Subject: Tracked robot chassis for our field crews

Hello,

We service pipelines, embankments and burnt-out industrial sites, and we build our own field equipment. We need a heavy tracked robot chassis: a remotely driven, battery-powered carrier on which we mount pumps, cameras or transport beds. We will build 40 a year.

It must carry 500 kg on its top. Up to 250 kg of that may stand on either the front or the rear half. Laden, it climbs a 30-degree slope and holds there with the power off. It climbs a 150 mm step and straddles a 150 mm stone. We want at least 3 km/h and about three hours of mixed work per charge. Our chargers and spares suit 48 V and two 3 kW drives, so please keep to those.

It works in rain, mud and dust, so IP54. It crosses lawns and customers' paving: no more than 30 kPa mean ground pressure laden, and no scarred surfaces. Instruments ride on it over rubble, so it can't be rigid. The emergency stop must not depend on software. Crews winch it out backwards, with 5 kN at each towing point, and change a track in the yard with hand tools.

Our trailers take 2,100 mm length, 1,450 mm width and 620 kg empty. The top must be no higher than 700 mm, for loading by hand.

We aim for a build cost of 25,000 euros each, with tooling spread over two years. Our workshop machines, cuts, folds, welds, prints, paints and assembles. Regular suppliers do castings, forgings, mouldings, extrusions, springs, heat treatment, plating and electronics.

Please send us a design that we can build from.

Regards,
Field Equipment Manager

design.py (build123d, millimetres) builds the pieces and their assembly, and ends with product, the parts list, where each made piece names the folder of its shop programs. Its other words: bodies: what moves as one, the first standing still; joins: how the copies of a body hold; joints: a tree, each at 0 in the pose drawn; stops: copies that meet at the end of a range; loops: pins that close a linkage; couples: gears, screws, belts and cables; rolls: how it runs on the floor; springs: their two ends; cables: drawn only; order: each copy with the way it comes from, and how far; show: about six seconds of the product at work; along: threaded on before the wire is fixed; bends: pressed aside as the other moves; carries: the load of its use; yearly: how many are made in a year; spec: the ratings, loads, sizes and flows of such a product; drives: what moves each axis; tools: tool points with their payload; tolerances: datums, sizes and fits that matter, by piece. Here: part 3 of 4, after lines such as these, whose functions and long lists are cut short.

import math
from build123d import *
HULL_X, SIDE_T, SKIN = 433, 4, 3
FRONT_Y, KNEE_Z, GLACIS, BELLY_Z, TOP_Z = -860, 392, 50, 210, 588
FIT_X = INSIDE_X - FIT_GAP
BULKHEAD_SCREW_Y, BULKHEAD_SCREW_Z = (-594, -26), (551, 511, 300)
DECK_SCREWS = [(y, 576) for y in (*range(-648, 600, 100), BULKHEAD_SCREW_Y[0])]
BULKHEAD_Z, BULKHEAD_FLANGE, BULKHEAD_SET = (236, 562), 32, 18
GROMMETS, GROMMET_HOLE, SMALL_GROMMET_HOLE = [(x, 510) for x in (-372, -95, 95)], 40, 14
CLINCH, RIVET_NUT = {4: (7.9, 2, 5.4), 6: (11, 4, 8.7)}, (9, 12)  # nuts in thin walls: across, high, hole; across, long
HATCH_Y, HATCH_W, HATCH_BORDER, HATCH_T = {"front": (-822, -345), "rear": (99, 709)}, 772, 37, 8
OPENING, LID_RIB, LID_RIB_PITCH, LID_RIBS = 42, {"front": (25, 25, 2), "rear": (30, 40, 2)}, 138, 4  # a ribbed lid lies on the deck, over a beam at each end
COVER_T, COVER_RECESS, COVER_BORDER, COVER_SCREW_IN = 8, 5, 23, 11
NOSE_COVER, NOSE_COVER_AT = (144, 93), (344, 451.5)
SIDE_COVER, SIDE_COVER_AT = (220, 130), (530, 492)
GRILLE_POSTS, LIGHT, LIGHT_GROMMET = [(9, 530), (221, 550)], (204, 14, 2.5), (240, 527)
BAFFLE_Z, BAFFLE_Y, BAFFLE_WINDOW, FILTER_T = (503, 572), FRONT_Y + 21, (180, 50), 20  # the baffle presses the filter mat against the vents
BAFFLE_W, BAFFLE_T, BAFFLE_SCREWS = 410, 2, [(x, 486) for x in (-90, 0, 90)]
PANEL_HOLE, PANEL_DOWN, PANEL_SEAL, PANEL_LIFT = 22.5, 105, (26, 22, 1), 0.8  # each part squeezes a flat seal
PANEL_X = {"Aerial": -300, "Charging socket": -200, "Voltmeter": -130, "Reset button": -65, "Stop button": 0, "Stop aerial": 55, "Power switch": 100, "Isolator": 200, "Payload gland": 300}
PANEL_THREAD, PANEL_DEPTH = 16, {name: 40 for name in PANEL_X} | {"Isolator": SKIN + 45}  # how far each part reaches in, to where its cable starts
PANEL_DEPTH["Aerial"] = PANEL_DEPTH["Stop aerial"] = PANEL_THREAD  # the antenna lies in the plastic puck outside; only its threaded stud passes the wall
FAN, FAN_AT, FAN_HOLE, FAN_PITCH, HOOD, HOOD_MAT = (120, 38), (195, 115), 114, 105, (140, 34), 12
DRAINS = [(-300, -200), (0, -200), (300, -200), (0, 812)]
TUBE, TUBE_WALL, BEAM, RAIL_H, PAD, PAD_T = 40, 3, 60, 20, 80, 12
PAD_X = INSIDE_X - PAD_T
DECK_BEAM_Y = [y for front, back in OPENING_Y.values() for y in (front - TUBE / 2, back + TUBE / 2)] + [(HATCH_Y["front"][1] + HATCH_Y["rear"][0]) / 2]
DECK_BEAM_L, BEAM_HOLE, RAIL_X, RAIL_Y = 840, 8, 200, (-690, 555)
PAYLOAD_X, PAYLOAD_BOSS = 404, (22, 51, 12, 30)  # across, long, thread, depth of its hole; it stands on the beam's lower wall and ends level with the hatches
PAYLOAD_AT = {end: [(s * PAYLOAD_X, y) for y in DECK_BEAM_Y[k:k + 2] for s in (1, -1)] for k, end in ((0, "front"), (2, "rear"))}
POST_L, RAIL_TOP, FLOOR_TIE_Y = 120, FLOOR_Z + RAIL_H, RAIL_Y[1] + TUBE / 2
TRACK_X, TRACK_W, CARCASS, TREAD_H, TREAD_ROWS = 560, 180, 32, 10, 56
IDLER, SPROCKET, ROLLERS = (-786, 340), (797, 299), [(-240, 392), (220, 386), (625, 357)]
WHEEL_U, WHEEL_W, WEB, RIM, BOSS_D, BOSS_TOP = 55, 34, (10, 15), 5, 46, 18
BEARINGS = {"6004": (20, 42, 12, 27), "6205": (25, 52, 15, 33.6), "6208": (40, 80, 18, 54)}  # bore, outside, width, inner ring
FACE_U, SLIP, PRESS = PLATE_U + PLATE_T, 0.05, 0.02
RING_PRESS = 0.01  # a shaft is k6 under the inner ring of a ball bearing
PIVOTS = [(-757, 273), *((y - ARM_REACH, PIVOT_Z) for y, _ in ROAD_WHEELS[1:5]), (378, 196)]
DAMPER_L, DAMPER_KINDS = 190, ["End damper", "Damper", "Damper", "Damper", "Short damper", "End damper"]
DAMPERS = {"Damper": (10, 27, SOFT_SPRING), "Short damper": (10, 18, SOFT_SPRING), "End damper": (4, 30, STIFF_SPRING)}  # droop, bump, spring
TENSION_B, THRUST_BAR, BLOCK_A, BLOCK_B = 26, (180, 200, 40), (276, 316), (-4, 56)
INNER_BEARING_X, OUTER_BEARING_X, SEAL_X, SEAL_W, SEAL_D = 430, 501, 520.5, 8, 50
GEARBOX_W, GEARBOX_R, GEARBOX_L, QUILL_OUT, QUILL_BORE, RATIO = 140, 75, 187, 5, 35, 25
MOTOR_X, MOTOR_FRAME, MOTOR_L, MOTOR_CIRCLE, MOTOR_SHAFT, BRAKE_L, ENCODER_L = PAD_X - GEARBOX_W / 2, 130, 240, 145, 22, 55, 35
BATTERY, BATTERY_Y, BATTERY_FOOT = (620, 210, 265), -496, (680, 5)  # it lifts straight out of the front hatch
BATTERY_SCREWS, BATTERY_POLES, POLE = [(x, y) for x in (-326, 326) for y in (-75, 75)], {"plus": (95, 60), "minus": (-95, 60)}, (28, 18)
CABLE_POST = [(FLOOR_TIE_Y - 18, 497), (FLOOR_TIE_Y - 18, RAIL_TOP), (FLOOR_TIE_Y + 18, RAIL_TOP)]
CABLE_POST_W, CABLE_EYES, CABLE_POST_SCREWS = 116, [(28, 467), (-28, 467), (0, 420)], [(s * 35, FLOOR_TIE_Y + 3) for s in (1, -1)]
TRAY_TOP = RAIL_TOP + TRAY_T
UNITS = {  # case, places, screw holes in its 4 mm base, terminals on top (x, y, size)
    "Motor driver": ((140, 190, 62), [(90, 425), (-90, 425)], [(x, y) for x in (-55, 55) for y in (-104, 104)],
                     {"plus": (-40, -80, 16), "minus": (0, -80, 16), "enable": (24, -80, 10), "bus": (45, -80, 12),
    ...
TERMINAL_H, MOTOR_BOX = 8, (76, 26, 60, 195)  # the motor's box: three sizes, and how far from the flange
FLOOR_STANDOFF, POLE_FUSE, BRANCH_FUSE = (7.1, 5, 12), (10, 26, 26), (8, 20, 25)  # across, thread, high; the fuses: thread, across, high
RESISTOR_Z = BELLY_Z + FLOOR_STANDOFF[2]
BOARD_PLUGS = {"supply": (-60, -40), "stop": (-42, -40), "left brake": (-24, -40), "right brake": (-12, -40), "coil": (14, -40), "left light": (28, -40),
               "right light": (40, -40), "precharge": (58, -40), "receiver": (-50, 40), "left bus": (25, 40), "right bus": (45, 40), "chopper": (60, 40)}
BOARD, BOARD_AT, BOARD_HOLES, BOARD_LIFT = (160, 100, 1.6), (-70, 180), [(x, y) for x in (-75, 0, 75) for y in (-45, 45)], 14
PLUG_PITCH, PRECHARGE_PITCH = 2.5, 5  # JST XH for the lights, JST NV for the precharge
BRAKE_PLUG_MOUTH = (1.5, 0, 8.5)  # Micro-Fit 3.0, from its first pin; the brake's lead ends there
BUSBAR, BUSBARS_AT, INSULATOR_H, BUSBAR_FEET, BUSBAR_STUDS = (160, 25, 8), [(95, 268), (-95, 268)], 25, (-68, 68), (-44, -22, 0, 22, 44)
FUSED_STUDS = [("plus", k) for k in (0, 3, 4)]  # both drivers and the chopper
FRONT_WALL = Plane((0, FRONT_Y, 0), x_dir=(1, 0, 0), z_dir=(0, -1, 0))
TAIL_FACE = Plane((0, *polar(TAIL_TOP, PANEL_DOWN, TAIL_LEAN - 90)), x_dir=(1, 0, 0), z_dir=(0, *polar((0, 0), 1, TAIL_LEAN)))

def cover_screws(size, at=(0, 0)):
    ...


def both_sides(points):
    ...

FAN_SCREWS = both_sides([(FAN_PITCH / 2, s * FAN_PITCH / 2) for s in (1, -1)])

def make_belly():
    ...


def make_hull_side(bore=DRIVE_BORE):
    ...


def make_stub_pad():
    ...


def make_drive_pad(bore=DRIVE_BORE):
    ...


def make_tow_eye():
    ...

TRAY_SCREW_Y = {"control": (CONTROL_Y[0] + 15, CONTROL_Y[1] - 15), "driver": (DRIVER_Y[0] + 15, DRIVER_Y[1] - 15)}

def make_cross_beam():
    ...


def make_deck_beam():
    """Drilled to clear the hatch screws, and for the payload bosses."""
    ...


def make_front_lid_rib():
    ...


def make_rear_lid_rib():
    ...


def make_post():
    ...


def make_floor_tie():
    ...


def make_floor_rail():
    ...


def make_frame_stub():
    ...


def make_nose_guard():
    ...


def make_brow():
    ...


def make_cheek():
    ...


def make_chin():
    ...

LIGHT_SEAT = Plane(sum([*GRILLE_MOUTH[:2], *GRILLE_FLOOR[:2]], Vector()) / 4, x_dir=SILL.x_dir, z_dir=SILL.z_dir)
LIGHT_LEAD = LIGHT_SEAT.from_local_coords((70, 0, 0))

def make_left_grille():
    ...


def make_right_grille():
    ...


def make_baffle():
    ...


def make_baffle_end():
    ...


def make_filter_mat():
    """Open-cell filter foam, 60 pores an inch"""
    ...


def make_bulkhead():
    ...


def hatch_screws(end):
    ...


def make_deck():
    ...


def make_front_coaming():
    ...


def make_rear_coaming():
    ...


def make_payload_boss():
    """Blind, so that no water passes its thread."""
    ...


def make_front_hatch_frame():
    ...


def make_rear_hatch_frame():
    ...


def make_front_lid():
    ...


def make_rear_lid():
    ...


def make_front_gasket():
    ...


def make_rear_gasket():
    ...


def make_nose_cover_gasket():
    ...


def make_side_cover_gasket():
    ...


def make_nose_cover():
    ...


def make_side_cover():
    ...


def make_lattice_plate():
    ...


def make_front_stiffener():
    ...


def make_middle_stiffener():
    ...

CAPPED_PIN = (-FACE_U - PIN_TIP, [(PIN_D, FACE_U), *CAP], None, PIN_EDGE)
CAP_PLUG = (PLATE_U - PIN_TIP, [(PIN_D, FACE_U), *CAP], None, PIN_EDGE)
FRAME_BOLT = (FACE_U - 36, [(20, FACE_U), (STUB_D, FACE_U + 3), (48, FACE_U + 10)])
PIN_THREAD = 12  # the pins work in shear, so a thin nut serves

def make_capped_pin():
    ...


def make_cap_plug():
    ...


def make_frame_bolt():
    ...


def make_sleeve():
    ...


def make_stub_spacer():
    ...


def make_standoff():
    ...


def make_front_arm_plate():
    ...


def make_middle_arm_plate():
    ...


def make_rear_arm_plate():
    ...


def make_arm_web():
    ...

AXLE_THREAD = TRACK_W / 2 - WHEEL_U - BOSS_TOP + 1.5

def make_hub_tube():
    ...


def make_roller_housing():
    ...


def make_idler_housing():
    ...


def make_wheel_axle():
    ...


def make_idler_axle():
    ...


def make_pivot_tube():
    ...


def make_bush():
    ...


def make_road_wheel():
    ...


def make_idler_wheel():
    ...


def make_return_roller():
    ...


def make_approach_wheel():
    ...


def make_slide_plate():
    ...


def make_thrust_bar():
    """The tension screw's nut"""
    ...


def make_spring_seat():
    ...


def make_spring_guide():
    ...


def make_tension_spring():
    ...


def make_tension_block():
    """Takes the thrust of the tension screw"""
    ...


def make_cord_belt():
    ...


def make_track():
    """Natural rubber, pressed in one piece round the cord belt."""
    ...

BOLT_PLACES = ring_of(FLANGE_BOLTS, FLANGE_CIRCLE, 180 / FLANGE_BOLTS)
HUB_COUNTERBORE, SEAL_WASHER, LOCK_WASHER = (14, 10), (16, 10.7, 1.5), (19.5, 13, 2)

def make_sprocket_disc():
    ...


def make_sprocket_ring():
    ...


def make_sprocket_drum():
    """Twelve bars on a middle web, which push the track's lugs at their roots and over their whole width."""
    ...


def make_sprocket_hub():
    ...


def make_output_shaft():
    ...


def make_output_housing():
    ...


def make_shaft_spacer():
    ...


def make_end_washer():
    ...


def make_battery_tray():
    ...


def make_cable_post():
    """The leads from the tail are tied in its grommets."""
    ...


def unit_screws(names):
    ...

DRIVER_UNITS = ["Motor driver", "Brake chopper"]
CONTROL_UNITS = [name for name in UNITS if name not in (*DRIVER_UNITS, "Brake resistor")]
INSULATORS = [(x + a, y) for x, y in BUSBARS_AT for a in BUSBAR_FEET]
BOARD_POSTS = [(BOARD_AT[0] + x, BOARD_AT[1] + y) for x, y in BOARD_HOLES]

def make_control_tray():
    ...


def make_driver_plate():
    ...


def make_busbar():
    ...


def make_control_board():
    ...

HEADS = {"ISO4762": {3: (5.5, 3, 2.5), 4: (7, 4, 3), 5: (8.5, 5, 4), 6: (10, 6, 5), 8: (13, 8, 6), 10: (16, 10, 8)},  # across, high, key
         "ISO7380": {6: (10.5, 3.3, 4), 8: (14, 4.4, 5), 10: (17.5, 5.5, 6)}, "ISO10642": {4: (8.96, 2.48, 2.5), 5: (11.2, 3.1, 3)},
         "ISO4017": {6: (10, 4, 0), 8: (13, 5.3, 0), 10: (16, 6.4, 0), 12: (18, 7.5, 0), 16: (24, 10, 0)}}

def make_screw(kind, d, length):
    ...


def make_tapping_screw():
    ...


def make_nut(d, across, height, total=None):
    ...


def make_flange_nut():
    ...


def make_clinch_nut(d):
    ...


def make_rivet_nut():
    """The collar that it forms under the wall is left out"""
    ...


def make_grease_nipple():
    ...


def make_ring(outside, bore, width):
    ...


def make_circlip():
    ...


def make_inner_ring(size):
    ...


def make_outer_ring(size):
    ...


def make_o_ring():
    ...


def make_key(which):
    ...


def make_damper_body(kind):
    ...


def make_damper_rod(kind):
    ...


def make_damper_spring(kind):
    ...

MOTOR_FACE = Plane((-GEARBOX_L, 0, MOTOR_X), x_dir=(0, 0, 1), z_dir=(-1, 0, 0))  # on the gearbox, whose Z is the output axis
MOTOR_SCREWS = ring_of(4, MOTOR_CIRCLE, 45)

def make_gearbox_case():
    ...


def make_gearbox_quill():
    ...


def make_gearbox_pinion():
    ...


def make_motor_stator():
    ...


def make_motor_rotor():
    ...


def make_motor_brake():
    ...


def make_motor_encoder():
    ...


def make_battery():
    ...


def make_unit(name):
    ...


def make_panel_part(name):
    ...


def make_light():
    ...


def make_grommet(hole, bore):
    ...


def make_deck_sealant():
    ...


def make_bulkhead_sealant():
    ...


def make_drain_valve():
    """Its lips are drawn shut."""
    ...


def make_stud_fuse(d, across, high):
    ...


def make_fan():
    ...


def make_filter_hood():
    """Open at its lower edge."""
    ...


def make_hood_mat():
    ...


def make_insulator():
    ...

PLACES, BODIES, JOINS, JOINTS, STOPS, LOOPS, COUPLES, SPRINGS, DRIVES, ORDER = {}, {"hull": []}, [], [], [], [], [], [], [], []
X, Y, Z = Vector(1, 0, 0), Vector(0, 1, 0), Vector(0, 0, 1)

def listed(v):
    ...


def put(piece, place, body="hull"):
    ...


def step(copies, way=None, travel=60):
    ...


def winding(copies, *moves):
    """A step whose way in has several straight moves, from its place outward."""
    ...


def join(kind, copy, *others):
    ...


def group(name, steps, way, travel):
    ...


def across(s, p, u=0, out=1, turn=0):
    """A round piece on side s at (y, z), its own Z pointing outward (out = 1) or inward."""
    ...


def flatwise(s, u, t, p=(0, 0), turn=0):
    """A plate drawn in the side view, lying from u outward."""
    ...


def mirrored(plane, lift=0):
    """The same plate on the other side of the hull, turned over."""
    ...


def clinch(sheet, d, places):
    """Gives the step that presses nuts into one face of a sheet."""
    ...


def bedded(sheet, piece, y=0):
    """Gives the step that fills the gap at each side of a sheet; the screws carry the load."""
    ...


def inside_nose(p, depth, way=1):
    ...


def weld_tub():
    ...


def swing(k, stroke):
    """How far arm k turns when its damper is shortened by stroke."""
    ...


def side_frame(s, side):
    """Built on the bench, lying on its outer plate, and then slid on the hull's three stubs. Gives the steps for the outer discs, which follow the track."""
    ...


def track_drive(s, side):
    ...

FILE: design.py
def fit_nose():
    grilles = [put("Left grille", Location()), put("Right grille", Location())]
    lights = [put("Light strip", LIGHT_SEAT), put("Light strip", mirrored(LIGHT_SEAT, LIGHT[2]))]
    for grille, light in zip(grilles, lights):
        join("glue", grille, light)
        ORDER.extend([step(grille, -Y, 120), step(light, -Y, 30)])
    baffle, ends = put("Baffle", Location()), [put("Baffle end", flatwise(s, BAFFLE_W / 2 - TRACK_X, BAFFLE_T)) for s in (1, -1)]
    mat = put("Filter mat", Plane((0, FRONT_Y + SKIN, sum(BAFFLE_Z) / 2), x_dir=X, z_dir=Y))
    eyes, drains = [put("Small grommet", inside_nose(p, 0)) for p in both_sides([LIGHT_GROMMET])], [put("Drain valve", Pos(*p, BELLY_Z)) for p in DRAINS]
    join("weld", baffle, *ends)
    join("snap", "Belly-1", *eyes, *drains)
    ORDER.extend([step([put("Grille screw", inside_nose(p, SKIN)) for p in both_sides(GRILLE_POSTS)], Y, 20), step(eyes, Y, 20), step(drains, -Z, 20),
                  *group("baffle", [step(baffle), step(ends[0], X, 20), step(ends[1], -X, 20), step(mat, -Y, 30)], Y, 50),
                  winding([put("Baffle screw", inside_nose(p, SKIN + BAFFLE_T)) for p in BAFFLE_SCREWS], 60 * Y, 200 * Z)])
    for s in (1, -1):
        for piece, size, face in (("Nose cover", NOSE_COVER, FRONT_WALL.shift_origin((s * NOSE_COVER_AT[0], FRONT_Y, NOSE_COVER_AT[1]))),
                                  ("Side cover", SIDE_COVER, across(s, SIDE_COVER_AT, HULL_X - TRACK_X))):
            plate, gasket = put(piece, face), put(f"{piece} gasket", face)
            join("glue", plate, gasket)
            ORDER.extend(group(plate.lower(), [step(plate), step(gasket, -face.z_dir, 10)], face.z_dir, 25))
            ORDER.append(step([put(f"{piece} screw", face.location * Pos(*p, COVER_T)) for p in cover_screws(size)], face.z_dir, 25))
    for y in BULKHEAD_SCREW_Y:
        wall = put("Bulkhead", Pos(0, y - BULKHEAD_SET, 0))
        grommets = [put("Grommet", Plane((x, y - BULKHEAD_SET, z), z_dir=Y)) for x, z in GROMMETS]
        join("snap", wall, *grommets)
        nuts = [clinch(wall, 6, [across(s, (y, z), FIT_X - SKIN - TRACK_X, -1) for z in BULKHEAD_SCREW_Z]) for s in (1, -1)]
        ORDER.extend(group(wall.lower(), [step(wall), *nuts, step(grommets, -Y, 20)], Z, 400))
        ORDER.append(bedded(wall, "Bulkhead sealant", y - BULKHEAD_SET))
        ORDER.extend(step([put("Hull screw", across(s, (y, z), HULL_X - TRACK_X)) for z in BULKHEAD_SCREW_Z], s * X, 20) for s in (1, -1))


def fit_fans():
    for p in both_sides([FAN_AT]):
        place, out = TAIL_FACE.location * Pos(*p, 0), TAIL_FACE.z_dir
        hood, back = [put("Filter hood", place), put("Hood mat", place)], place * Pos(0, 0, -SKIN - FAN[1])
        join("glue", hood[0], "Belly-1")  # bedded in sealant
        inside = (-60 * out, -150 * Y, 400 * Z)
        ORDER.extend([step(hood, out, 30), winding(put("Fan", back), *inside), winding([put("Fan screw", back * Pos(*q, 0) * Rot(180, 0, 0)) for q in FAN_SCREWS], *inside)])


def fit_electrics():
    under_tail = (60 * Z, -150 * Y, 400 * Z)
    ORDER.extend([winding([put("Brake resistor", Pos(*p, RESISTOR_Z)) for p in UNITS["Brake resistor"][1]], *under_tail),
                  winding([put("Unit screw", Pos(*p, RESISTOR_Z + 4)) for p in unit_screws(["Brake resistor"])], *under_tail)])
    fit_fans()
    for name, x in PANEL_X.items():
        place, inside = TAIL_FACE.location * Pos(x, 0, 0), (-50 * TAIL_FACE.z_dir, -120 * Y, 200 * Z)
        seal, on_seal = step(put("Panel seal", place), TAIL_FACE.z_dir, 50), place * Pos(0, 0, PANEL_LIFT)
        if name == "Isolator":
            ORDER.extend([winding(put(name, place), *inside), seal, step(put("Panel nut", on_seal), TAIL_FACE.z_dir, 50)])
        else:
            ORDER.extend([seal, step(put(name, on_seal), TAIL_FACE.z_dir, 50), winding(put("Panel nut", place * Pos(0, 0, -SKIN - 6)), *inside)])
    for which, piece, names in (("driver", "Driver plate", DRIVER_UNITS), ("control", "Control tray", CONTROL_UNITS)):
        plate = put(piece, Pos(0, 0, RAIL_TOP))
        steps = [step(plate)]
        if which == "control":
            posts = [put("Board standoff", Pos(*p, RAIL_TOP)) for p in BOARD_POSTS]
            join("press", plate, *posts)
            bar_z = TRAY_TOP + INSULATOR_H
            steps += [step(posts, -Z, 20), step(put("Control board", Pos(*BOARD_AT, RAIL_TOP + BOARD_LIFT)), Z, 30),
                      step([put("Board screw", Pos(*p, RAIL_TOP + BOARD_LIFT + BOARD[2])) for p in BOARD_POSTS], Z, 20),
                      step([put("Insulator", Pos(*p, TRAY_TOP)) for p in INSULATORS], Z, 20), step([put("Busbar", Pos(*p, bar_z)) for p in BUSBARS_AT], Z, 20),
                      step([put("Bracket screw", Pos(*p, bar_z + BUSBAR[2])) for p in INSULATORS]
                           + [put("Branch fuse" if (pole, k) in FUSED_STUDS else "Terminal bolt", Pos(level(stud(pole, k), bar_z + BUSBAR[2])))
                              for pole in ("plus", "minus") for k in range(len(BUSBAR_STUDS))], Z, 40)]
        steps += [step([put(name, Pos(*p, TRAY_TOP)) for name in names for p in UNITS[name][1]], Z, 80),
                  step([put("Unit screw", Pos(*p, TRAY_TOP + 4)) for p in unit_screws(names)], Z, 80)]
        ORDER.extend([*group(piece.lower(), steps, Z, 400), step([put("Tray screw", Pos(*p, TRAY_TOP)) for p in both_sides([(RAIL_X, y) for y in TRAY_SCREW_Y[which]])], Z, 30)])
    post, grommets = put("Cable post", Location()), [put("Grommet", Plane((x, CABLE_POST[0][0], z), z_dir=Y)) for x, z in CABLE_EYES]
    join("snap", post, *grommets)
    ORDER.extend([*group("cable post", [step(post), step(grommets, -Y, 20)], Z, 400), step([put("Bracket screw", Pos(*p, RAIL_TOP + SKIN)) for p in CABLE_POST_SCREWS], Z, 30)])


def close_deck():
    deck, coamings = put("Deck", Location()), [put(f"{end.title()} coaming", Pos(0, 0, TOP_Z)) for end in HATCH_Y]
    beams = [put("Deck beam", Plane((0, y, TOP_Z - SKIN - TUBE / 2), x_dir=(-1) ** k * Y, z_dir=(-1) ** k * X)) for k, y in enumerate(DECK_BEAM_Y)]
    join("weld", deck, *coamings, *beams)
    bosses = [[put("Payload boss", Pos(*p, TOP_Z - SKIN - TUBE + TUBE_WALL)) for p in PAYLOAD_AT[end]] for end in HATCH_Y]
    for plate, fixings in zip(coamings, bosses):
        join("weld", plate, *fixings)
    nuts = [clinch(deck, 6, [across(s, p, FIT_X - SKIN - TRACK_X, -1) for p in DECK_SCREWS]) for s in (1, -1)]
    ORDER.extend(group("deck", [step(deck), *nuts, step(beams, -Z, 40), step(coamings, Z, 20), step(bosses[0] + bosses[1], Z, 60)], Z, 60))
    ORDER.append(bedded(deck, "Deck sealant"))  # its bead runs on across nose and tail
    ORDER.extend(step([put("Hull screw", across(s, p, HULL_X - TRACK_X)) for p in DECK_SCREWS], s * X, 20) for s in (1, -1))
    ORDER.extend([step(put("Battery", Pos(0, BATTERY_Y, RAIL_TOP + SKIN)), Z, 400),
                  step([put("Battery screw", Pos(x, BATTERY_Y + y, RAIL_TOP + SKIN + BATTERY_FOOT[1])) for x, y in BATTERY_SCREWS], Z, 30),
                  step(put("Pole fuse", Pos(pole_top("plus"))), Z, 30)])
    seat = TOP_Z + SKIN
    for end in HATCH_Y:
        frame, lid = put(f"{end.title()} hatch frame", Pos(0, 0, seat)), put(f"{end.title()} lid", Pos(0, 0, seat - SKIN))
        ribs = [put(f"{end.title()} lid rib", Plane((LID_RIB_PITCH * (k - (LID_RIBS - 1) / 2), sum(HATCH_Y[end]) / 2, TOP_Z - LID_RIB[end][1] / 2), x_dir=X, z_dir=-Y)) for k in range(LID_RIBS)]
        join("weld", lid, frame, *ribs)
        gasket = put(f"{end.title()} gasket", Pos(0, 0, TOP_Z))
        join("glue", deck, gasket)
        ORDER.append(step(gasket, Z, 20))
        ORDER.extend(group(f"{end} hatch", [step(frame), step(lid, -Z, 20), step(ribs, -Z, 20)], Z, 70))
        ORDER.append(step([put("Hatch screw", Pos(*p, seat + HATCH_T)) for p in hatch_screws(end)], Z, 30))


def cable(d, colour, *corners):
    """A cable along straight runs, bent at three and a half diameters."""
    through = [(corners[0], corners[1] - corners[0])]
    for a, b, c in zip(corners, corners[1:], corners[2:]):
        reach = min(3.5 * d * math.tan(math.radians((b - a).get_angle(c - b)) / 2), (b - a).length - 1, (c - b).length - 1)
        through += [(b - (b - a).normalized() * reach, b - a), (b + (c - b).normalized() * reach, c - b)]
    through.append((corners[-1], corners[-1] - corners[-2]))
    return {"d": d, "finish": f"{colour} rubber", "through": [["hull", listed(p), listed(way.normalized())] for p, way in through]}


def level(p, z):
    return Vector(p.X, p.Y, z)


def arch(d, colour, a, b, z, *via):
    """Up from one terminal, along at height z, and down to the other."""
    return cable(d, colour, a, level(a, z), *[Vector(*p, z) for p in via], level(b, z), b)


def terminal(name, which, k=0):
    size, places, _, terminals = UNITS[name]
    return Vector(places[k][0] + terminals[which][0], places[k][1] + terminals[which][1], (RESISTOR_Z if name == "Brake resistor" else TRAY_TOP) + size[2] + TERMINAL_H)


def pole_top(which):
    x, y = BATTERY_POLES[which]
    return Vector(x, BATTERY_Y + y, RAIL_TOP + SKIN + BATTERY[2] + POLE[1])


def plug(which):
    return Vector(BOARD_AT[0] + BOARD_PLUGS[which][0], BOARD_AT[1] + BOARD_PLUGS[which][1], RAIL_TOP + BOARD_LIFT + BOARD[2])

def stud(pole, k, aside=0):
    x, y = BUSBARS_AT[pole == "minus"]
    return Vector(x + BUSBAR_STUDS[k], y + aside, TRAY_TOP + INSULATOR_H + BUSBAR[2] + (BRANCH_FUSE[2] if (pole, k) in FUSED_STUDS else HEADS["ISO4017"][8][1]))


def from_tail(d, colour, a, run, lane, b):
    """From a point behind the tail, through its lane (x, z) in the cable post, and down to a terminal."""
    a = TAIL_FACE.from_local_coords(a)
    return cable(d, colour, a, a - TAIL_FACE.z_dir * run, *[Vector(lane[0], CABLE_POST[0][0] + y, lane[1]) for y in (45, -35)], level(b, lane[1]), b)


def from_panel(d, colour, name, offset, run, lane, b):
    return from_tail(d, colour, (PANEL_X[name] + offset, 0, PANEL_LIFT * (name != "Isolator") - PANEL_DEPTH[name]), run, lane, b)


def harness():
    wall_x, high = GROMMETS[0]
    plus, minus = pole_top("plus") + (0, POLE_FUSE[1] / 2, POLE_FUSE[2] / 2), level(pole_top("minus"), high) + POLE[0] / 2 * Y
    cables = [cable(13, "red", plus, plus + 100 * Y, level(plus, high) + 230 * Y, level(terminal("Fuse", "in"), high), terminal("Fuse", "in")),
              cable(13, "black", minus, level(stud("minus", 2), high), stud("minus", 2))]
    cables += [from_panel(13, "red", "Isolator", -14, 40, (28, 474), terminal("Fuse", "out") - 3 * X), from_panel(13, "red", "Isolator", 14, 60, (28, 460), terminal("Contactor", "in") + 4 * X),
               from_panel(5, "red", "Charging socket", 4, 20, (8, 426), terminal("Charge fuse", "out")), from_panel(5, "black", "Charging socket", -4, 40, (-35, 473), stud("minus", 1, 5)),
               from_panel(4, "grey", "Voltmeter", 3, 40, (-19, 470), terminal("Fuse block", "voltmeter")), from_panel(4, "grey", "Voltmeter", -3, 50, (-30, 465), stud("minus", 3, 7)),
               from_panel(5, "yellow", "Stop button", 0, 40, (-24, 478), terminal("Radio stop", "button")), from_panel(4, "yellow", "Reset button", 0, 60, (-39, 461), terminal("Safety relay", "reset")),
               from_panel(4, "grey", "Power switch", 0, 60, (17, 465), terminal("Converter", "enable")), from_panel(3, "black", "Aerial", 0, 44, (-30, 456), terminal("Receiver", "aerial")),
               from_panel(3, "black", "Stop aerial", 0, 44, (12, 419), terminal("Radio stop", "aerial")), arch(5, "yellow", terminal("Radio stop", "relay"), terminal("Safety relay", "stop"), 362)]
    cables += [arch(13, "red", terminal("Contactor", "out"), stud("plus", 1), 378), arch(8, "red", terminal("Contactor", "in") - 7 * X, terminal("Fuse block", "feed"), 350),
               arch(5, "red", terminal("Fuse", "out") + 6.5 * X, terminal("Charge fuse", "in"), 306), arch(4, "red", terminal("Fuse block", "converter"), terminal("Converter", "plus"), 304),
               arch(4, "black", stud("minus", 1, -5), terminal("Converter", "minus"), 335), arch(6, "grey", terminal("Converter", "out"), plug("supply"), 312),
               arch(4, "grey", plug("coil"), terminal("Contactor", "coil"), 338, (-50, 180)), arch(3, "red", terminal("Fuse block", "precharge"), plug("precharge"), 292),
               arch(3, "red", plug("precharge") + PRECHARGE_PITCH * X, terminal("Precharge resistor", "in"), 290), arch(3, "red", terminal("Precharge resistor", "out"), stud("plus", 2), 325),
               arch(4, "grey", terminal("Receiver", "out"), plug("receiver"), 298), arch(5, "yellow", terminal("Safety relay", "board"), plug("stop"), 365),
               arch(4, "yellow", terminal("Safety relay", "feedback"), terminal("Contactor", "feedback"), 440, (0, 190))]
    cables += [arch(9, "red", stud("plus", 4), terminal("Brake chopper", "plus"), 340), arch(9, "black", stud("minus", 4), terminal("Brake chopper", "minus"), 400, (140, 315)),
               arch(4, "grey", plug("chopper"), terminal("Brake chopper", "warning"), 412)]
    for k, (s, side, heights) in enumerate(((1, "left", (342, 362, 384, 404, 421)), (-1, "right", (351, 371, 380, 396, 384)))):
        on_motor = lambda x, up, back: Vector(s * MOTOR_X + x, SPROCKET[0] - GEARBOX_L - back, SPROCKET[1] + up)
        cables += [arch(9, "red", stud("plus", 3 - 3 * k), terminal("Motor driver", "plus", k), heights[0]), arch(9, "black", stud("minus", 3 - 3 * k), terminal("Motor driver", "minus", k), heights[1]),
                   arch(5, "violet", plug(f"{side} bus"), terminal("Motor driver", "bus", k), heights[2]),
                   arch(5, "grey", plug(f"{side} brake") + BRAKE_PLUG_MOUTH, on_motor(0, 61, MOTOR_L + BRAKE_L / 2), heights[3]),
                   arch(4, "yellow", terminal("Safety relay", side), terminal("Motor driver", "enable", k), heights[4]),
                   arch(6, "green", terminal("Motor driver", "encoder", k), on_motor(0, 29, MOTOR_L + BRAKE_L + ENCODER_L / 2), 388),
                   arch(10, "grey", terminal("Brake chopper", ("first", "second")[k]), terminal("Brake resistor", "lead", k), 340),
                   from_tail(4, "grey", (s * (FAN_AT[0] - FAN[0] / 2 + 3), FAN_AT[1] - 35, -SKIN - FAN[1]), 20, (5 * s, 414), terminal("Converter", "fans") + 3 * s * X)]
        cables += [arch(9, "orange", terminal("Motor driver", phase, k), on_motor(24 * (n - 1), MOTOR_FRAME / 2 + MOTOR_BOX[1], MOTOR_BOX[3] - 16 * s * (n - 1)), 435 + 11 * s * (n - 1))
                   for n, phase in enumerate("UVW")]
        lamp, lane, end = Vector(s * LIGHT_LEAD.X, LIGHT_LEAD.Y, LIGHT_LEAD.Z), wall_x - 4 * s, plug(f"{side} light") + PLUG_PITCH / 2 * X
        eye, level_z = Vector(s * LIGHT_GROMMET[0], FRONT_Y, LIGHT_GROMMET[1]), high + 3 * s
        way = [lamp, Vector(lamp.X, FRONT_Y - 20, lamp.Z), eye - 20 * Y, eye + 20 * Y, Vector(eye.X, -720, level_z), Vector(lane, -720, level_z),
               Vector(lane, 0, level_z), Vector(lane, 100, level_z - 80), level(end, level_z - 80), end]
        cables += [cable(1.6, colour, *[p + pin * Vector(PLUG_PITCH / 2, 0.6, 0.6) for p in way]) for colour, pin in (("red", -1), ("black", 1))]
    return cables


weld_tub()
fit_nose()
for sign, hand in ((1, "left"), (-1, "right")):
    outer_discs = side_frame(sign, hand)
    track_drive(sign, hand)
    ORDER.extend(outer_discs)
fit_electrics()
close_deck()


def copies(piece, shape):
    return [place * shape for place in PLACES[piece]]


if __name__ == "__main__":
    assembly = Compound(children=[
        *copies("Belly", make_belly()),  # Belly
        *copies("Hull side", make_hull_side()),  # Hull side
        *copies("Stub pad", make_stub_pad()),  # Stub pad
        *copies("Cross beam", make_cross_beam()),  # Cross beam
        *copies("Deck beam", make_deck_beam()),  # Deck beam
        *copies("Post", make_post()),  # Post
        *copies("Floor tie", make_floor_tie()),  # Floor tie
        *copies("Floor rail", make_floor_rail()),  # Floor rail
        *copies("Nose guard", make_nose_guard()),  # Nose guard
        *copies("Brow", make_brow()),  # Brow
        *copies("Cheek", make_cheek()),  # Cheek
        *copies("Chin", make_chin()),  # Chin
        *copies("Baffle", make_baffle()),  # Baffle
        *copies("Baffle end", make_baffle_end()),  # Baffle end
        *copies("Bulkhead", make_bulkhead()),  # Bulkhead
        *copies("Deck", make_deck()),  # Deck
        *copies("Front coaming", make_front_coaming()),  # Front coaming
        *copies("Rear coaming", make_rear_coaming()),  # Rear coaming
        *copies("Payload boss", make_payload_boss()),  # Payload boss
        *copies("Battery tray", make_battery_tray()),  # Battery tray
        *copies("Cable post", make_cable_post()),  # Cable post
        *copies("Front hatch frame", make_front_hatch_frame()),  # Front hatch frame
        *copies("Rear hatch frame", make_rear_hatch_frame()),  # Rear hatch frame
        *copies("Front lid", make_front_lid()),  # Front lid
        *copies("Rear lid", make_rear_lid()),  # Rear lid
        *copies("Front lid rib", make_front_lid_rib()),  # Front lid rib
        *copies("Rear lid rib", make_rear_lid_rib()),  # Rear lid rib
        *copies("Tow eye", make_tow_eye()),  # Tow eye
        *copies("Filter mat", make_filter_mat()),  # Filter mat
        *copies("Drive pad", make_drive_pad()),  # Drive pad
        *copies("Frame stub", make_frame_stub()),  # Frame stub
        *copies("Front gasket", make_front_gasket()),  # Front gasket
        *copies("Rear gasket", make_rear_gasket()),  # Rear gasket
        *copies("Nose cover gasket", make_nose_cover_gasket()),  # Nose cover gasket
        *copies("Side cover gasket", make_side_cover_gasket()),  # Side cover gasket
        *copies("Left grille", make_left_grille()),  # Left grille
        *copies("Right grille", make_right_grille()),  # Right grille
        *copies("Nose cover", make_nose_cover()),  # Nose cover
        *copies("Side cover", make_side_cover()),  # Side cover
        *copies("Lattice plate", make_lattice_plate()),  # Lattice plate
        *copies("Front arm plate", make_front_arm_plate()),  # Front arm plate
        *copies("Middle arm plate", make_middle_arm_plate()),  # Middle arm plate
        *copies("Rear arm plate", make_rear_arm_plate()),  # Rear arm plate
        *copies("Arm web", make_arm_web()),  # Arm web
        *copies("Hub tube", make_hub_tube()),  # Hub tube
        *copies("Pivot tube", make_pivot_tube()),  # Pivot tube
        *copies("Idler housing", make_idler_housing()),  # Idler housing
        *copies("Slide plate", make_slide_plate()),  # Slide plate
        *copies("Thrust bar", make_thrust_bar()),  # Thrust bar
        *copies("Spring seat", make_spring_seat()),  # Spring seat
        *copies("Spring guide", make_spring_guide()),  # Spring guide
        *copies("Tension spring", make_tension_spring()),  # Tension spring
        *copies("Front stiffener", make_front_stiffener()),  # Front stiffener
        *copies("Middle stiffener", make_middle_stiffener()),  # Middle stiffener
        *copies("Capped pin", make_capped_pin()),  # Capped pin
        *copies("Cap plug", make_cap_plug()),  # Cap plug
        *copies("Frame bolt", make_frame_bolt()),  # Frame bolt
        *copies("Wheel axle", make_wheel_axle()),  # Wheel axle
        *copies("Idler axle", make_idler_axle()),  # Idler axle
        *copies("End washer", make_end_washer()),  # End washer
        *copies("Sleeve", make_sleeve()),  # Sleeve
        *copies("Output shaft", make_output_shaft()),  # Output shaft
        *copies("Stub spacer", make_stub_spacer()),  # Stub spacer
        *copies("Standoff", make_standoff()),  # Standoff
        *copies("Tension block", make_tension_block()),  # Tension block
        *copies("Sprocket hub", make_sprocket_hub()),  # Sprocket hub
        *copies("Shaft spacer", make_shaft_spacer()),  # Shaft spacer
        *copies("Roller housing", make_roller_housing()),  # Roller housing
        *copies("Output housing", make_output_housing()),  # Output housing
        *copies("Bush", make_bush()),  # Bush
        *copies("Road wheel", make_road_wheel()),  # Road wheel
        *copies("Idler wheel", make_idler_wheel()),  # Idler wheel
        *copies("Return roller", make_return_roller()),  # Return roller
        *copies("Approach wheel", make_approach_wheel()),  # Approach wheel
        *copies("Sprocket disc", make_sprocket_disc()),  # Sprocket disc
        *copies("Sprocket ring", make_sprocket_ring()),  # Sprocket ring
        *copies("Sprocket drum", make_sprocket_drum()),  # Sprocket drum
        *copies("Track", make_track()),  # Track
        *copies("Control tray", make_control_tray()),  # Control tray
        *copies("Driver plate", make_driver_plate()),  # Driver plate
        *copies("Busbar", make_busbar()),  # Busbar
        *copies("Control board", make_control_board()),  # Control board
        *copies("Hull screw", make_screw("ISO7380", 6, 12)),  # Hull screw
        *copies("Hatch screw", make_screw("ISO10642", 5, 14)),  # Hatch screw
        *copies("Nose cover screw", make_screw("ISO10642", 4, 14)),  # Nose cover screw
        *copies("Side cover screw", make_screw("ISO10642", 4, 12)),  # Side cover screw
        *copies("Baffle screw", make_screw("ISO4762", 4, 8)),  # Baffle screw
        *copies("Stiffener screw", make_screw("ISO4762", 6, 12)),  # Stiffener screw
        *copies("Frame screw", make_screw("ISO4762", 6, 16)),  # Frame screw
        *copies("Guide screw", make_screw("ISO4762", 6, 6)),  # Guide screw
        *copies("Damper foot bolt", make_screw("ISO7380", 10, 80)),  # Damper foot bolt
        *copies("Damper head bolt", make_screw("ISO7380", 10, 100)),  # Damper head bolt
        *copies("Tension screw", make_screw("ISO4017", 16, 180)),  # Tension screw
        *copies("Lock screw", make_screw("ISO4017", 6, 35)),  # Lock screw
        *copies("Flange bolt", make_screw("ISO4017", 10, 45)),  # Flange bolt
        *copies("End bolt", make_screw("ISO4017", 12, 30)),  # End bolt
        *copies("Motor screw", make_screw("ISO4762", 8, 30)),  # Motor screw
        *copies("Hub screw", make_screw("ISO4762", 8, 80)),  # Hub screw
        *copies("Drum screw", make_screw("ISO7380", 8, 25)),  # Drum screw
        *copies("Tray screw", make_screw("ISO4762", 6, 20)),  # Tray screw
        *copies("Bracket screw", make_screw("ISO4762", 6, 16)),  # Bracket screw
        *copies("Battery screw", make_screw("ISO4762", 6, 12)),  # Battery screw
        *copies("Unit screw", make_screw("ISO4762", 5, 10)),  # Unit screw
        *copies("Board screw", make_screw("ISO4762", 3, 8)),  # Board screw
        *copies("Fan screw", make_screw("ISO4762", 4, 50)),  # Fan screw
        *copies("Terminal bolt", make_screw("ISO4017", 8, 12)),  # Terminal bolt
        *copies("Grille screw", make_tapping_screw()),  # Grille screw
        *copies("Wheel nut", make_flange_nut()),  # Wheel nut
        *copies("Pin nut", make_nut(16, 24, 8)),  # Pin nut
        *copies("Clinch nut M4", make_clinch_nut(4)),  # Clinch nut M4
        *copies("Clinch nut M6", make_clinch_nut(6)),  # Clinch nut M6
        *copies("Rivet nut", make_rivet_nut()),  # Rivet nut
        *copies("Grease nipple", make_grease_nipple()),  # Grease nipple
        *copies("Seal washer", make_ring(*SEAL_WASHER)),  # Seal washer
        *copies("Lock washer", make_ring(*LOCK_WASHER)),  # Lock washer
        *copies("Jam nut M16", make_nut(16, 24, 8)),  # Jam nut M16
        *copies("Lock nut M10", make_nut(10, 16, 8.4, 11.4)),  # Lock nut M10
        *copies("Board standoff", make_ring(4.2, 3, BOARD_LIFT)),  # Board standoff
        *copies("Floor standoff", make_ring(*FLOOR_STANDOFF)),  # Floor standoff
        *copies("Circlip", make_circlip()),  # Circlip
        *copies("Bearing 6004 inner ring", make_inner_ring("6004")),  # Bearing 6004 inner ring
        *copies("Bearing 6004 outer ring", make_outer_ring("6004")),  # Bearing 6004 outer ring
        *copies("Bearing 6205 inner ring", make_inner_ring("6205")),  # Bearing 6205 inner ring
        *copies("Bearing 6205 outer ring", make_outer_ring("6205")),  # Bearing 6205 outer ring
        *copies("Bearing 6208 inner ring", make_inner_ring("6208")),  # Bearing 6208 inner ring
        *copies("Bearing 6208 outer ring", make_outer_ring("6208")),  # Bearing 6208 outer ring
        *copies("Shaft seal", make_ring(80, SEAL_D, SEAL_W)),  # Shaft seal
        *copies("Flange O-ring", make_o_ring()),  # Flange O-ring
        *copies("Cord belt", make_cord_belt()),  # Cord belt
        *copies("Gearbox key", make_key("gearbox")),  # Gearbox key
        *copies("Sprocket key", make_key("sprocket")),  # Sprocket key
        *copies("Damper body", make_damper_body("Damper")),  # Damper body
        *copies("Damper rod", make_damper_rod("Damper")),  # Damper rod
        *copies("Damper spring", make_damper_spring("Damper")),  # Damper spring
        *copies("Short damper body", make_damper_body("Short damper")),  # Short damper body
        *copies("Short damper rod", make_damper_rod("Short damper")),  # Short damper rod
        *copies("Short damper spring", make_damper_spring("Short damper")),  # Short damper spring
        *copies("End damper body", make_damper_body("End damper")),  # End damper body
        *copies("End damper rod", make_damper_rod("End damper")),  # End damper rod
        *copies("End damper spring", make_damper_spring("End damper")),  # End damper spring
        *copies("Gearbox case", make_gearbox_case()),  # Gearbox case
        *copies("Gearbox quill", make_gearbox_quill()),  # Gearbox quill
        *copies("Gearbox pinion", make_gearbox_pinion()),  # Gearbox pinion
        *copies("Motor stator", make_motor_stator()),  # Motor stator
        *copies("Motor rotor", make_motor_rotor()),  # Motor rotor
        *copies("Motor brake", make_motor_brake()),  # Motor brake
        *copies("Motor encoder", make_motor_encoder()),  # Motor encoder
        *copies("Battery", make_battery()),  # Battery
        *copies("Motor driver", make_unit("Motor driver")),  # Motor driver
        *copies("Fuse", make_unit("Fuse")),  # Fuse
        *copies("Charge fuse", make_unit("Charge fuse")),  # Charge fuse
        *copies("Fuse block", make_unit("Fuse block")),  # Fuse block
        *copies("Contactor", make_unit("Contactor")),  # Contactor
        *copies("Precharge resistor", make_unit("Precharge resistor")),  # Precharge resistor
        *copies("Converter", make_unit("Converter")),  # Converter
        *copies("Receiver", make_unit("Receiver")),  # Receiver
        *copies("Radio stop", make_unit("Radio stop")),  # Radio stop
        *copies("Safety relay", make_unit("Safety relay")),  # Safety relay
        *copies("Brake chopper", make_unit("Brake chopper")),  # Brake chopper
        *copies("Brake resistor", make_unit("Brake resistor")),  # Brake resistor
        *copies("Pole fuse", make_stud_fuse(*POLE_FUSE)),  # Pole fuse
        *copies("Branch fuse", make_stud_fuse(*BRANCH_FUSE)),  # Branch fuse
        *copies("Fan", make_fan()),  # Fan
        *copies("Filter hood", make_filter_hood()),  # Filter hood
        *copies("Hood mat", make_hood_mat()),  # Hood mat
        *copies("Drain valve", make_drain_valve()),  # Drain valve
        *copies("Deck sealant", make_deck_sealant()),  # Deck sealant
        *copies("Bulkhead sealant", make_bulkhead_sealant()),  # Bulkhead sealant
        *copies("Aerial", make_panel_part("Aerial")),  # Aerial
        *copies("Stop aerial", make_panel_part("Stop aerial")),  # Stop aerial
        *copies("Charging socket", make_panel_part("Charging socket")),  # Charging socket
        *copies("Voltmeter", make_panel_part("Voltmeter")),  # Voltmeter
        *copies("Stop button", make_panel_part("Stop button")),  # Stop button
        *copies("Power switch", make_panel_part("Power switch")),  # Power switch
        *copies("Reset button", make_panel_part("Reset button")),  # Reset button
        *copies("Payload gland", make_panel_part("Payload gland")),  # Payload gland
        *copies("Isolator", make_panel_part("Isolator")),  # Isolator
        *copies("Panel nut", make_nut(22, 27, 6)),  # Panel nut
        *copies("Panel seal", make_ring(*PANEL_SEAL)),  # Panel seal
        *copies("Light strip", make_light()),  # Light strip
        *copies("Small grommet", make_grommet(SMALL_GROMMET_HOLE, 4.5)),  # Small grommet
        *copies("Grommet", make_grommet(GROMMET_HOLE, 32)),  # Grommet
        *copies("Insulator", make_insulator()),  # Insulator
    ])

STEEL, S355, C45, ALUMINIUM, SHEET_ALUMINIUM = "mild steel S235", "structural steel S355", "steel C45", "aluminium 6061-T6", "aluminium 5052-H32"
BLACK, GREY, ZINC, DARK = "#303133 paint", "#55575a paint", "zinc steel", "blackened steel"
ANODISED, DARK_ANODISED = "#7b7d80 anodised aluminium", "#2e2f31 anodised aluminium"
# Laden, every wheel keeps 23 mm of bump or more. At 580 N m an end damper uses 24 of its 30 mm, and going forward the idler takes up all slack in 16 mm
DAMPER, SHORT_DAMPER, END_DAMPER = (f"coil-over damper {DAMPER_L + droop} x {droop + bump}, with a ground SiCr spring "
                                    + "{wire} x {outer} x {free} of {coils} active coils".format(**spring) for droop, bump, spring in DAMPERS.values())
GEARBOX = "right-angle helical-bevel gearbox 25:1, 400 N m continuous and 640 N m to start and stop, hollow shaft 35"
FILTER_HOOD = "rain hood with filter mat for a 120 mm vent, IP54"
MOTOR = "brushless servo motor 48 V 3 kW 2000 rpm (2500 at most), 130 frame, with 24 V 20 N m brake, latching hand release and 2500-line encoder"


def made(folder, material, finish, **more):
    return {"folder": folder, "material": material, "finish": finish} | more


def bought(name, finish, grams, **more):
    return {"bought": name, "finish": finish, "grams": grams} | more


def thread(male, d, pitch, start, end, at=(0, 0), plane=Plane.XY):
    return {"male": male, "d": d, "pitch": pitch, "from": listed(plane.from_local_coords((*at, start))), "to": listed(plane.from_local_coords((*at, end)))}


def ring_seats(bearing, *starts):
    """The band of the k6 seats that start at these places; they are drawn at its middle."""
    bore, _, width, _ = BEARINGS[bearing]
    return {"features": [{"at": [(bore + RING_PRESS) / 2, 0, start + width / 2], "size": "js6"} for start in starts]}


def axle_seats(bearing):
    return ring_seats(bearing, -WHEEL_U, WHEEL_U - BEARINGS[bearing][2])


def driving(turn, lifted, seconds):
    arms = {f"{side} arm {k + 1}": swing(k, DAMPERS[DAMPER_KINDS[k]][1] - 5) if k + 1 in lifted else 0 for side in ("left", "right") for k in range(len(PIVOTS))}
    return {"move": {"left sprocket": turn, "right sprocket": turn} | arms, "seconds": seconds, "steady": True}


AXLE_THREADS = [thread(True, 16, 1.5, s * TRACK_W / 2, s * (TRACK_W / 2 - AXLE_THREAD)) for s in (1, -1)]
POLE_THREADS = [thread(False, 10, 1.5, BATTERY[2] + POLE[1], BATTERY[2], p) for p in BATTERY_POLES.values()]
GEARBOX_THREADS = [thread(False, 10, 1.5, PAD_X, PAD_X - 20, p) for p in BOLT_PLACES] + [thread(False, 8, 1.25, 0, -18, p, MOTOR_FACE) for p in MOTOR_SCREWS]

product = {
    "name": "Heavy tracked robot chassis",
    "yearly": 40,
    # Screws, frame bolts, pin nuts and jam nuts are listed plain; they go in with a compound that locks the thread and seals it
    # The gaskets are self-adhesive closed-cell EPDM. The cord belt is listed as bought; the track's maker winds it on the mould's core
    "pieces": {
        "Belly": made("belly", STEEL, BLACK),
        "Hull side": made("hull_side", STEEL, BLACK),
        "Stub pad": made("stub_pad", STEEL, BLACK),
        "Cross beam": made("cross_beam", STEEL, BLACK),
        "Deck beam": made("deck_beam", STEEL, BLACK),
        "Post": made("post", STEEL, BLACK),
        "Floor tie": made("floor_tie", STEEL, BLACK),
        "Floor rail": made("floor_rail", STEEL, BLACK),
        "Nose guard": made("nose_guard", STEEL, BLACK),
        "Brow": made("brow", STEEL, BLACK),
        "Cheek": made("cheek", STEEL, BLACK),
        "Chin": made("chin", STEEL, BLACK),
        "Baffle": made("baffle", STEEL, BLACK),
        "Baffle end": made("baffle_end", STEEL, BLACK),
        "Bulkhead": made("bulkhead", STEEL, BLACK),
        "Deck": made("deck", STEEL, BLACK),
        "Front coaming": made("front_coaming", STEEL, BLACK),
        "Rear coaming": made("rear_coaming", STEEL, BLACK),
        "Payload boss": made("payload_boss", S355, BLACK, threads=[thread(False, 12, 1.75, PAYLOAD_BOSS[1], PAYLOAD_BOSS[1] - 25)]),
        "Battery tray": made("battery_tray", STEEL, BLACK),
        "Cable post": made("cable_post", STEEL, BLACK),
        "Front hatch frame": made("front_hatch_frame", SHEET_ALUMINIUM, BLACK),
        "Rear hatch frame": made("rear_hatch_frame", SHEET_ALUMINIUM, BLACK),
        "Front lid": made("front_lid", SHEET_ALUMINIUM, BLACK),
        "Rear lid": made("rear_lid", SHEET_ALUMINIUM, BLACK),
        "Front lid rib": made("front_lid_rib", "aluminium 6063-T6", BLACK),
        "Rear lid rib": made("rear_lid_rib", "aluminium 6063-T6", BLACK),
        "Tow eye": made("tow_eye", S355, BLACK),
        "Filter mat": made("filter_mat", "foam", "black foam"),
        "Drive pad": made("drive_pad", S355, BLACK),
        "Frame stub": made("frame_stub", S355, BLACK, threads=[thread(False, 20, 2.5, FACE_U - 6, 0)]),
        "Front gasket": made("front_gasket", "foam", "black foam"),
        "Rear gasket": made("rear_gasket", "foam", "black foam"),
        "Nose cover gasket": made("nose_cover_gasket", "foam", "black foam"),
        "Side cover gasket": made("side_cover_gasket", "foam", "black foam"),
        "Left grille": made("left_grille", "PA12", "#3a3b3d plastic"),
        "Right grille": made("right_grille", "PA12", "#3a3b3d plastic"),
        "Nose cover": made("nose_cover", ALUMINIUM, BLACK),
        "Side cover": made("side_cover", ALUMINIUM, BLACK),
        "Lattice plate": made("lattice_plate", S355, GREY),
        "Front arm plate": made("front_arm_plate", S355, GREY),
        "Middle arm plate": made("middle_arm_plate", S355, GREY),
        "Rear arm plate": made("rear_arm_plate", S355, GREY),
        "Arm web": made("arm_web", S355, GREY),
        "Hub tube": made("hub_tube", S355, GREY),
        "Pivot tube": made("pivot_tube", S355, GREY),
        "Idler housing": made("idler_housing", S355, GREY),
        "Slide plate": made("slide_plate", S355, GREY),
        "Thrust bar": made("thrust_bar", S355, ZINC, threads=[thread(False, 16, 2, *[s * (THRUST_BAR[1] - THRUST_BAR[0]) / 2 for s in (1, -1)], plane=Plane.YZ)]),
        "Spring seat": made("spring_seat", S355, GREY),
        "Spring guide": made("spring_guide", S355, GREY),
        "Tension spring": made("tension_spring", "spring steel", "black paint"),
        "Front stiffener": made("front_stiffener", STEEL, GREY),
        "Middle stiffener": made("middle_stiffener", STEEL, GREY),
        "Capped pin": made("capped_pin", C45, ZINC, threads=[thread(True, 16, 1.5, CAPPED_PIN[0], CAPPED_PIN[0] + PIN_THREAD)]),
        "Cap plug": made("cap_plug", C45, ZINC, threads=[thread(True, 16, 1.5, CAP_PLUG[0], CAP_PLUG[0] + PIN_THREAD)]),
        "Frame bolt": made("frame_bolt", C45, ZINC, threads=[thread(True, 20, 2.5, FRAME_BOLT[0], FACE_U - 4)]),
        "Wheel axle": made("wheel_axle", C45, ZINC, threads=AXLE_THREADS),
        "Idler axle": made("idler_axle", C45, ZINC, threads=AXLE_THREADS),
        "End washer": made("end_washer", C45, ZINC),
        "Sleeve": made("sleeve", "alloy steel 42CrMo4", DARK),
        "Output shaft": made("output_shaft", "alloy steel 42CrMo4", DARK),
        "Stub spacer": made("stub_spacer", S355, GREY),
        "Standoff": made("standoff", C45, DARK),
        "Tension block": made("tension_block", C45, DARK),
        "Sprocket hub": made("sprocket_hub", C45, DARK),
        "Shaft spacer": made("shaft_spacer", C45, DARK),
        "Roller housing": made("roller_housing", ALUMINIUM, DARK_ANODISED),
        "Output housing": made("output_housing", ALUMINIUM, DARK_ANODISED),
        "Bush": made("bush", "phosphor bronze", "bronze"),
        "Road wheel": made("road_wheel", ALUMINIUM, ANODISED),
        "Idler wheel": made("idler_wheel", ALUMINIUM, ANODISED),
        "Return roller": made("return_roller", ALUMINIUM, ANODISED),
        "Approach wheel": made("approach_wheel", ALUMINIUM, ANODISED),
        "Sprocket disc": made("sprocket_disc", S355, ZINC),
        "Sprocket ring": made("sprocket_ring", S355, ZINC),
        "Sprocket drum": made("sprocket_drum", ALUMINIUM, DARK_ANODISED),
        "Track": made("track", "rubber NR", "black rubber"),
        "Control tray": made("control_tray", SHEET_ALUMINIUM, "aluminium"),
        "Driver plate": made("driver_plate", SHEET_ALUMINIUM, "aluminium"),
        "Busbar": made("busbar", "copper", "orange paint"),
        "Control board": made("control_board", "FR4", "green plastic"),
        "Hull screw": {"bought": "ISO7380 M6x12", "finish": ZINC},
        "Hatch screw": {"bought": "ISO10642 M5x14", "finish": DARK},
        "Nose cover screw": {"bought": "ISO10642 M4x14", "finish": DARK},
        "Side cover screw": {"bought": "ISO10642 M4x12", "finish": DARK},
        "Baffle screw": {"bought": "ISO4762 M4x8"},
        "Stiffener screw": {"bought": "ISO4762 M6x12", "finish": ZINC},
        "Frame screw": {"bought": "ISO4762 M6x16", "finish": ZINC},
        "Guide screw": {"bought": "ISO4762 M6x6"},
        "Damper foot bolt": {"bought": "ISO7380 M10x80", "finish": ZINC},
        "Damper head bolt": {"bought": "ISO7380 M10x100", "finish": ZINC},
        "Tension screw": {"bought": "ISO4017 M16x180"},
        "Lock screw": {"bought": "ISO4017 M6x35", "finish": ZINC},
        "Flange bolt": {"bought": "ISO4017 M10x45"},
        "End bolt": {"bought": "ISO4017 M12x30"},
        "Motor screw": {"bought": "ISO4762 M8x30"},
        "Hub screw": {"bought": "ISO4762 M8x80", "finish": DARK},
        "Drum screw": {"bought": "ISO7380 M8x25", "finish": ZINC},
        "Tray screw": {"bought": "ISO4762 M6x20"},
        "Bracket screw": {"bought": "ISO4762 M6x16"},
        "Battery screw": {"bought": "ISO4762 M6x12"},
        "Unit screw": {"bought": "ISO4762 M5x10"},
        "Board screw": {"bought": "ISO4762 M3x8"},
        "Fan screw": {"bought": "ISO4762 M4x50"},
        "Terminal bolt": {"bought": "ISO4017 M8x12"},
        "Grille screw": {"bought": "TAPPING 4.2x13"},
        "Wheel nut": bought("flanged lock nut DIN 6927 M16 x 1.5", ZINC, 45, threads=[thread(False, 16, 1.5, 0, 16)]),
        "Pin nut": {"bought": "ISO4035 M16x1.5"},
        "Clinch nut M4": {"bought": "CLINCH M4"},
        "Clinch nut M6": {"bought": "CLINCH M6"},
        "Rivet nut": bought("blind rivet nut M6, flush head", ZINC, 3, threads=[thread(False, 6, 1, 5, RIVET_NUT[1])]),
        "Grease nipple": bought("grease nipple DIN 71412 A M6", ZINC, 3, threads=[thread(True, 6, 1, 0, -5.5)]),
        "Seal washer": bought("bonded seal washer M10", ZINC, 1),
        "Lock washer": bought("wedge-lock washer pair M12", ZINC, 2),
        "Jam nut M16": {"bought": "ISO4035 M16"},
        "Lock nut M10": {"bought": "ISO7040 M10"},
        "Board standoff": {"bought": "STANDOFF M3x14"},
        "Floor standoff": {"bought": "STANDOFF M5x12"},
        "Circlip": bought("circlip DIN 471 40 x 1.75", DARK, 6, material="spring steel", flexible=True),
        "Bearing 6004 inner ring": bought("sealed ball bearing 6004-2RS C3, 20 x 42 x 12", "steel", 25),
        "Bearing 6004 outer ring": bought("sealed ball bearing 6004-2RS C3, 20 x 42 x 12", "steel", 44),
        "Bearing 6205 inner ring": bought("sealed ball bearing 6205-2RS C3, 25 x 52 x 15", "steel", 45),
        "Bearing 6205 outer ring": bought("sealed ball bearing 6205-2RS C3, 25 x 52 x 15", "steel", 83),
        "Bearing 6208 inner ring": bought("sealed ball bearing 6208-2RS C3, 40 x 80 x 18", "steel", 130),
        "Bearing 6208 outer ring": bought("sealed ball bearing 6208-2RS C3, 40 x 80 x 18", "steel", 240),
        "Shaft seal": bought("double-lip shaft seal 50 x 80 x 8", "black rubber", 40, material="rubber NBR"),
        "Flange O-ring": {"bought": "ORING 150x2.5"},
        "Cord belt": bought("endless aramid cord and fabric belt 3968 x 164 x 6", "yellow fabric", 4560, material="fabric"),
        "Gearbox key": bought("parallel key DIN 6885 A 10 x 8 x 125", "steel", 77),
        "Sprocket key": bought("parallel key DIN 6885 A 12 x 8 x 80", "steel", 58),
        "Damper body": bought(DAMPER, "black paint", 380),
        "Damper rod": bought(DAMPER, "steel", 230),
        "Damper spring": bought(DAMPER, "black paint", 420, material="spring steel"),
        "Short damper body": bought(SHORT_DAMPER, "black paint", 380),
        "Short damper rod": bought(SHORT_DAMPER, "steel", 230),
        "Short damper spring": bought(SHORT_DAMPER, "black paint", 420, material="spring steel"),
        "End damper body": bought(END_DAMPER, "black paint", 450),
        "End damper rod": bought(END_DAMPER, "steel", 250),
        "End damper spring": bought(END_DAMPER, "black paint", 930, material="spring steel"),
        "Gearbox case": bought(GEARBOX, "#4d6a85 paint", 12500, threads=GEARBOX_THREADS),
        "Gearbox quill": bought(GEARBOX, "steel", 3200),
        "Gearbox pinion": bought(GEARBOX, "steel", 1000),
        "Motor stator": bought(MOTOR, "black paint", 8800),
        "Motor rotor": bought(MOTOR, "steel", 3900),
        "Motor brake": bought(MOTOR, "zinc steel", 2400),
        "Motor encoder": bought(MOTOR, "black plastic", 150),
        "Battery": bought("LiFePO4 battery pack 48 V 120 Ah, 200 A and 360 A for 30 s, with BMS protection, thermistor, feet and handles", "#27496d paint", 50000, threads=POLE_THREADS),
        "Motor driver": bought("servo driver 48 V, 80 A continuous, 160 A peak, RS-485, torque-off input", "aluminium", 1900),
        "Fuse": bought("ANL fuse 250 A in covered holder", "black plastic", 160),
        "Charge fuse": bought("MIDI fuse 30 A 58 V in covered holder", "black plastic", 40),
        "Fuse block": bought("covered blade fuse block 58 V, four ways: 10 A, 3 A, 2 A and a spare", "black plastic", 90),
        "Contactor": bought("sealed DC contactor 500 A, coil 24 V, with feedback contact", "black plastic", 430),
        "Precharge resistor": bought("aluminium-housed resistor 47 ohm 50 W", "brass", 35),
        "Converter": bought("DC-DC converter 48 V to 24 V 10 A, with enable pin", "aluminium", 320),
        "Receiver": bought("radio receiver 2.4 GHz 5 V, nine channels, PPM, fail-safe", "black plastic", 20),
        "Radio stop": bought("safety-rated radio stop 868 MHz, 24 V, two safe contacts that open on command or when the link is lost, with hand transmitter", "yellow plastic", 250),
        "Safety relay": bought("two-channel safety relay 24 V, three 6 A contacts, cross-fault detection, monitored reset", "yellow plastic", 190),
        "Brake chopper": bought("brake chopper for a 48 V bus, on at 56 V, 80 A, with warning output", "aluminium", 500),
        "Brake resistor": bought("aluminium-housed braking resistor 1.6 ohm, 1 kW and 2 kW for 60 s, with thermal cut-out", "aluminium", 1200),
        "Pole fuse": bought("terminal fuse 300 A 58 V on an M10 stud, with boot", "red plastic", 70, threads=[thread(True, 10, 1.5, 0, -BUSBAR[2])]),
        "Branch fuse": bought("terminal fuse 125 A 58 V on an M8 stud, with boot", "red plastic", 45, threads=[thread(True, 8, 1.25, 0, -BUSBAR[2])]),
        "Fan": bought("fan 120 x 38, 24 V 30 W, 370 m3/h, 350 Pa, IP55, with guard and thermistor speed control", "black plastic", 380),
        "Filter hood": bought(FILTER_HOOD, "black plastic", 170, threads=[thread(False, 4, 0.7, 0, 11, p) for p in FAN_SCREWS]),
        "Hood mat": bought(FILTER_HOOD, "black foam", 4, material="foam"),
        "Drain valve": bought("duckbill drain valve for a 14 mm hole", "black rubber", 2, material="rubber EPDM"),
        "Deck sealant": bought("polyurethane seam sealant, 12 ml", "black rubber", 16, material="rubber"),
        "Bulkhead sealant": bought("polyurethane seam sealant, 4 ml", "black rubber", 5, material="rubber"),
        "Stop aerial": bought("puck aerial 868 MHz, panel mount", "black plastic", 50, threads=[thread(True, 22, 1, 0, -PANEL_THREAD)]),
        "Aerial": bought("puck aerial 2.4 GHz, panel mount", "black plastic", 50, threads=[thread(True, 22, 1, 0, -PANEL_THREAD)]),
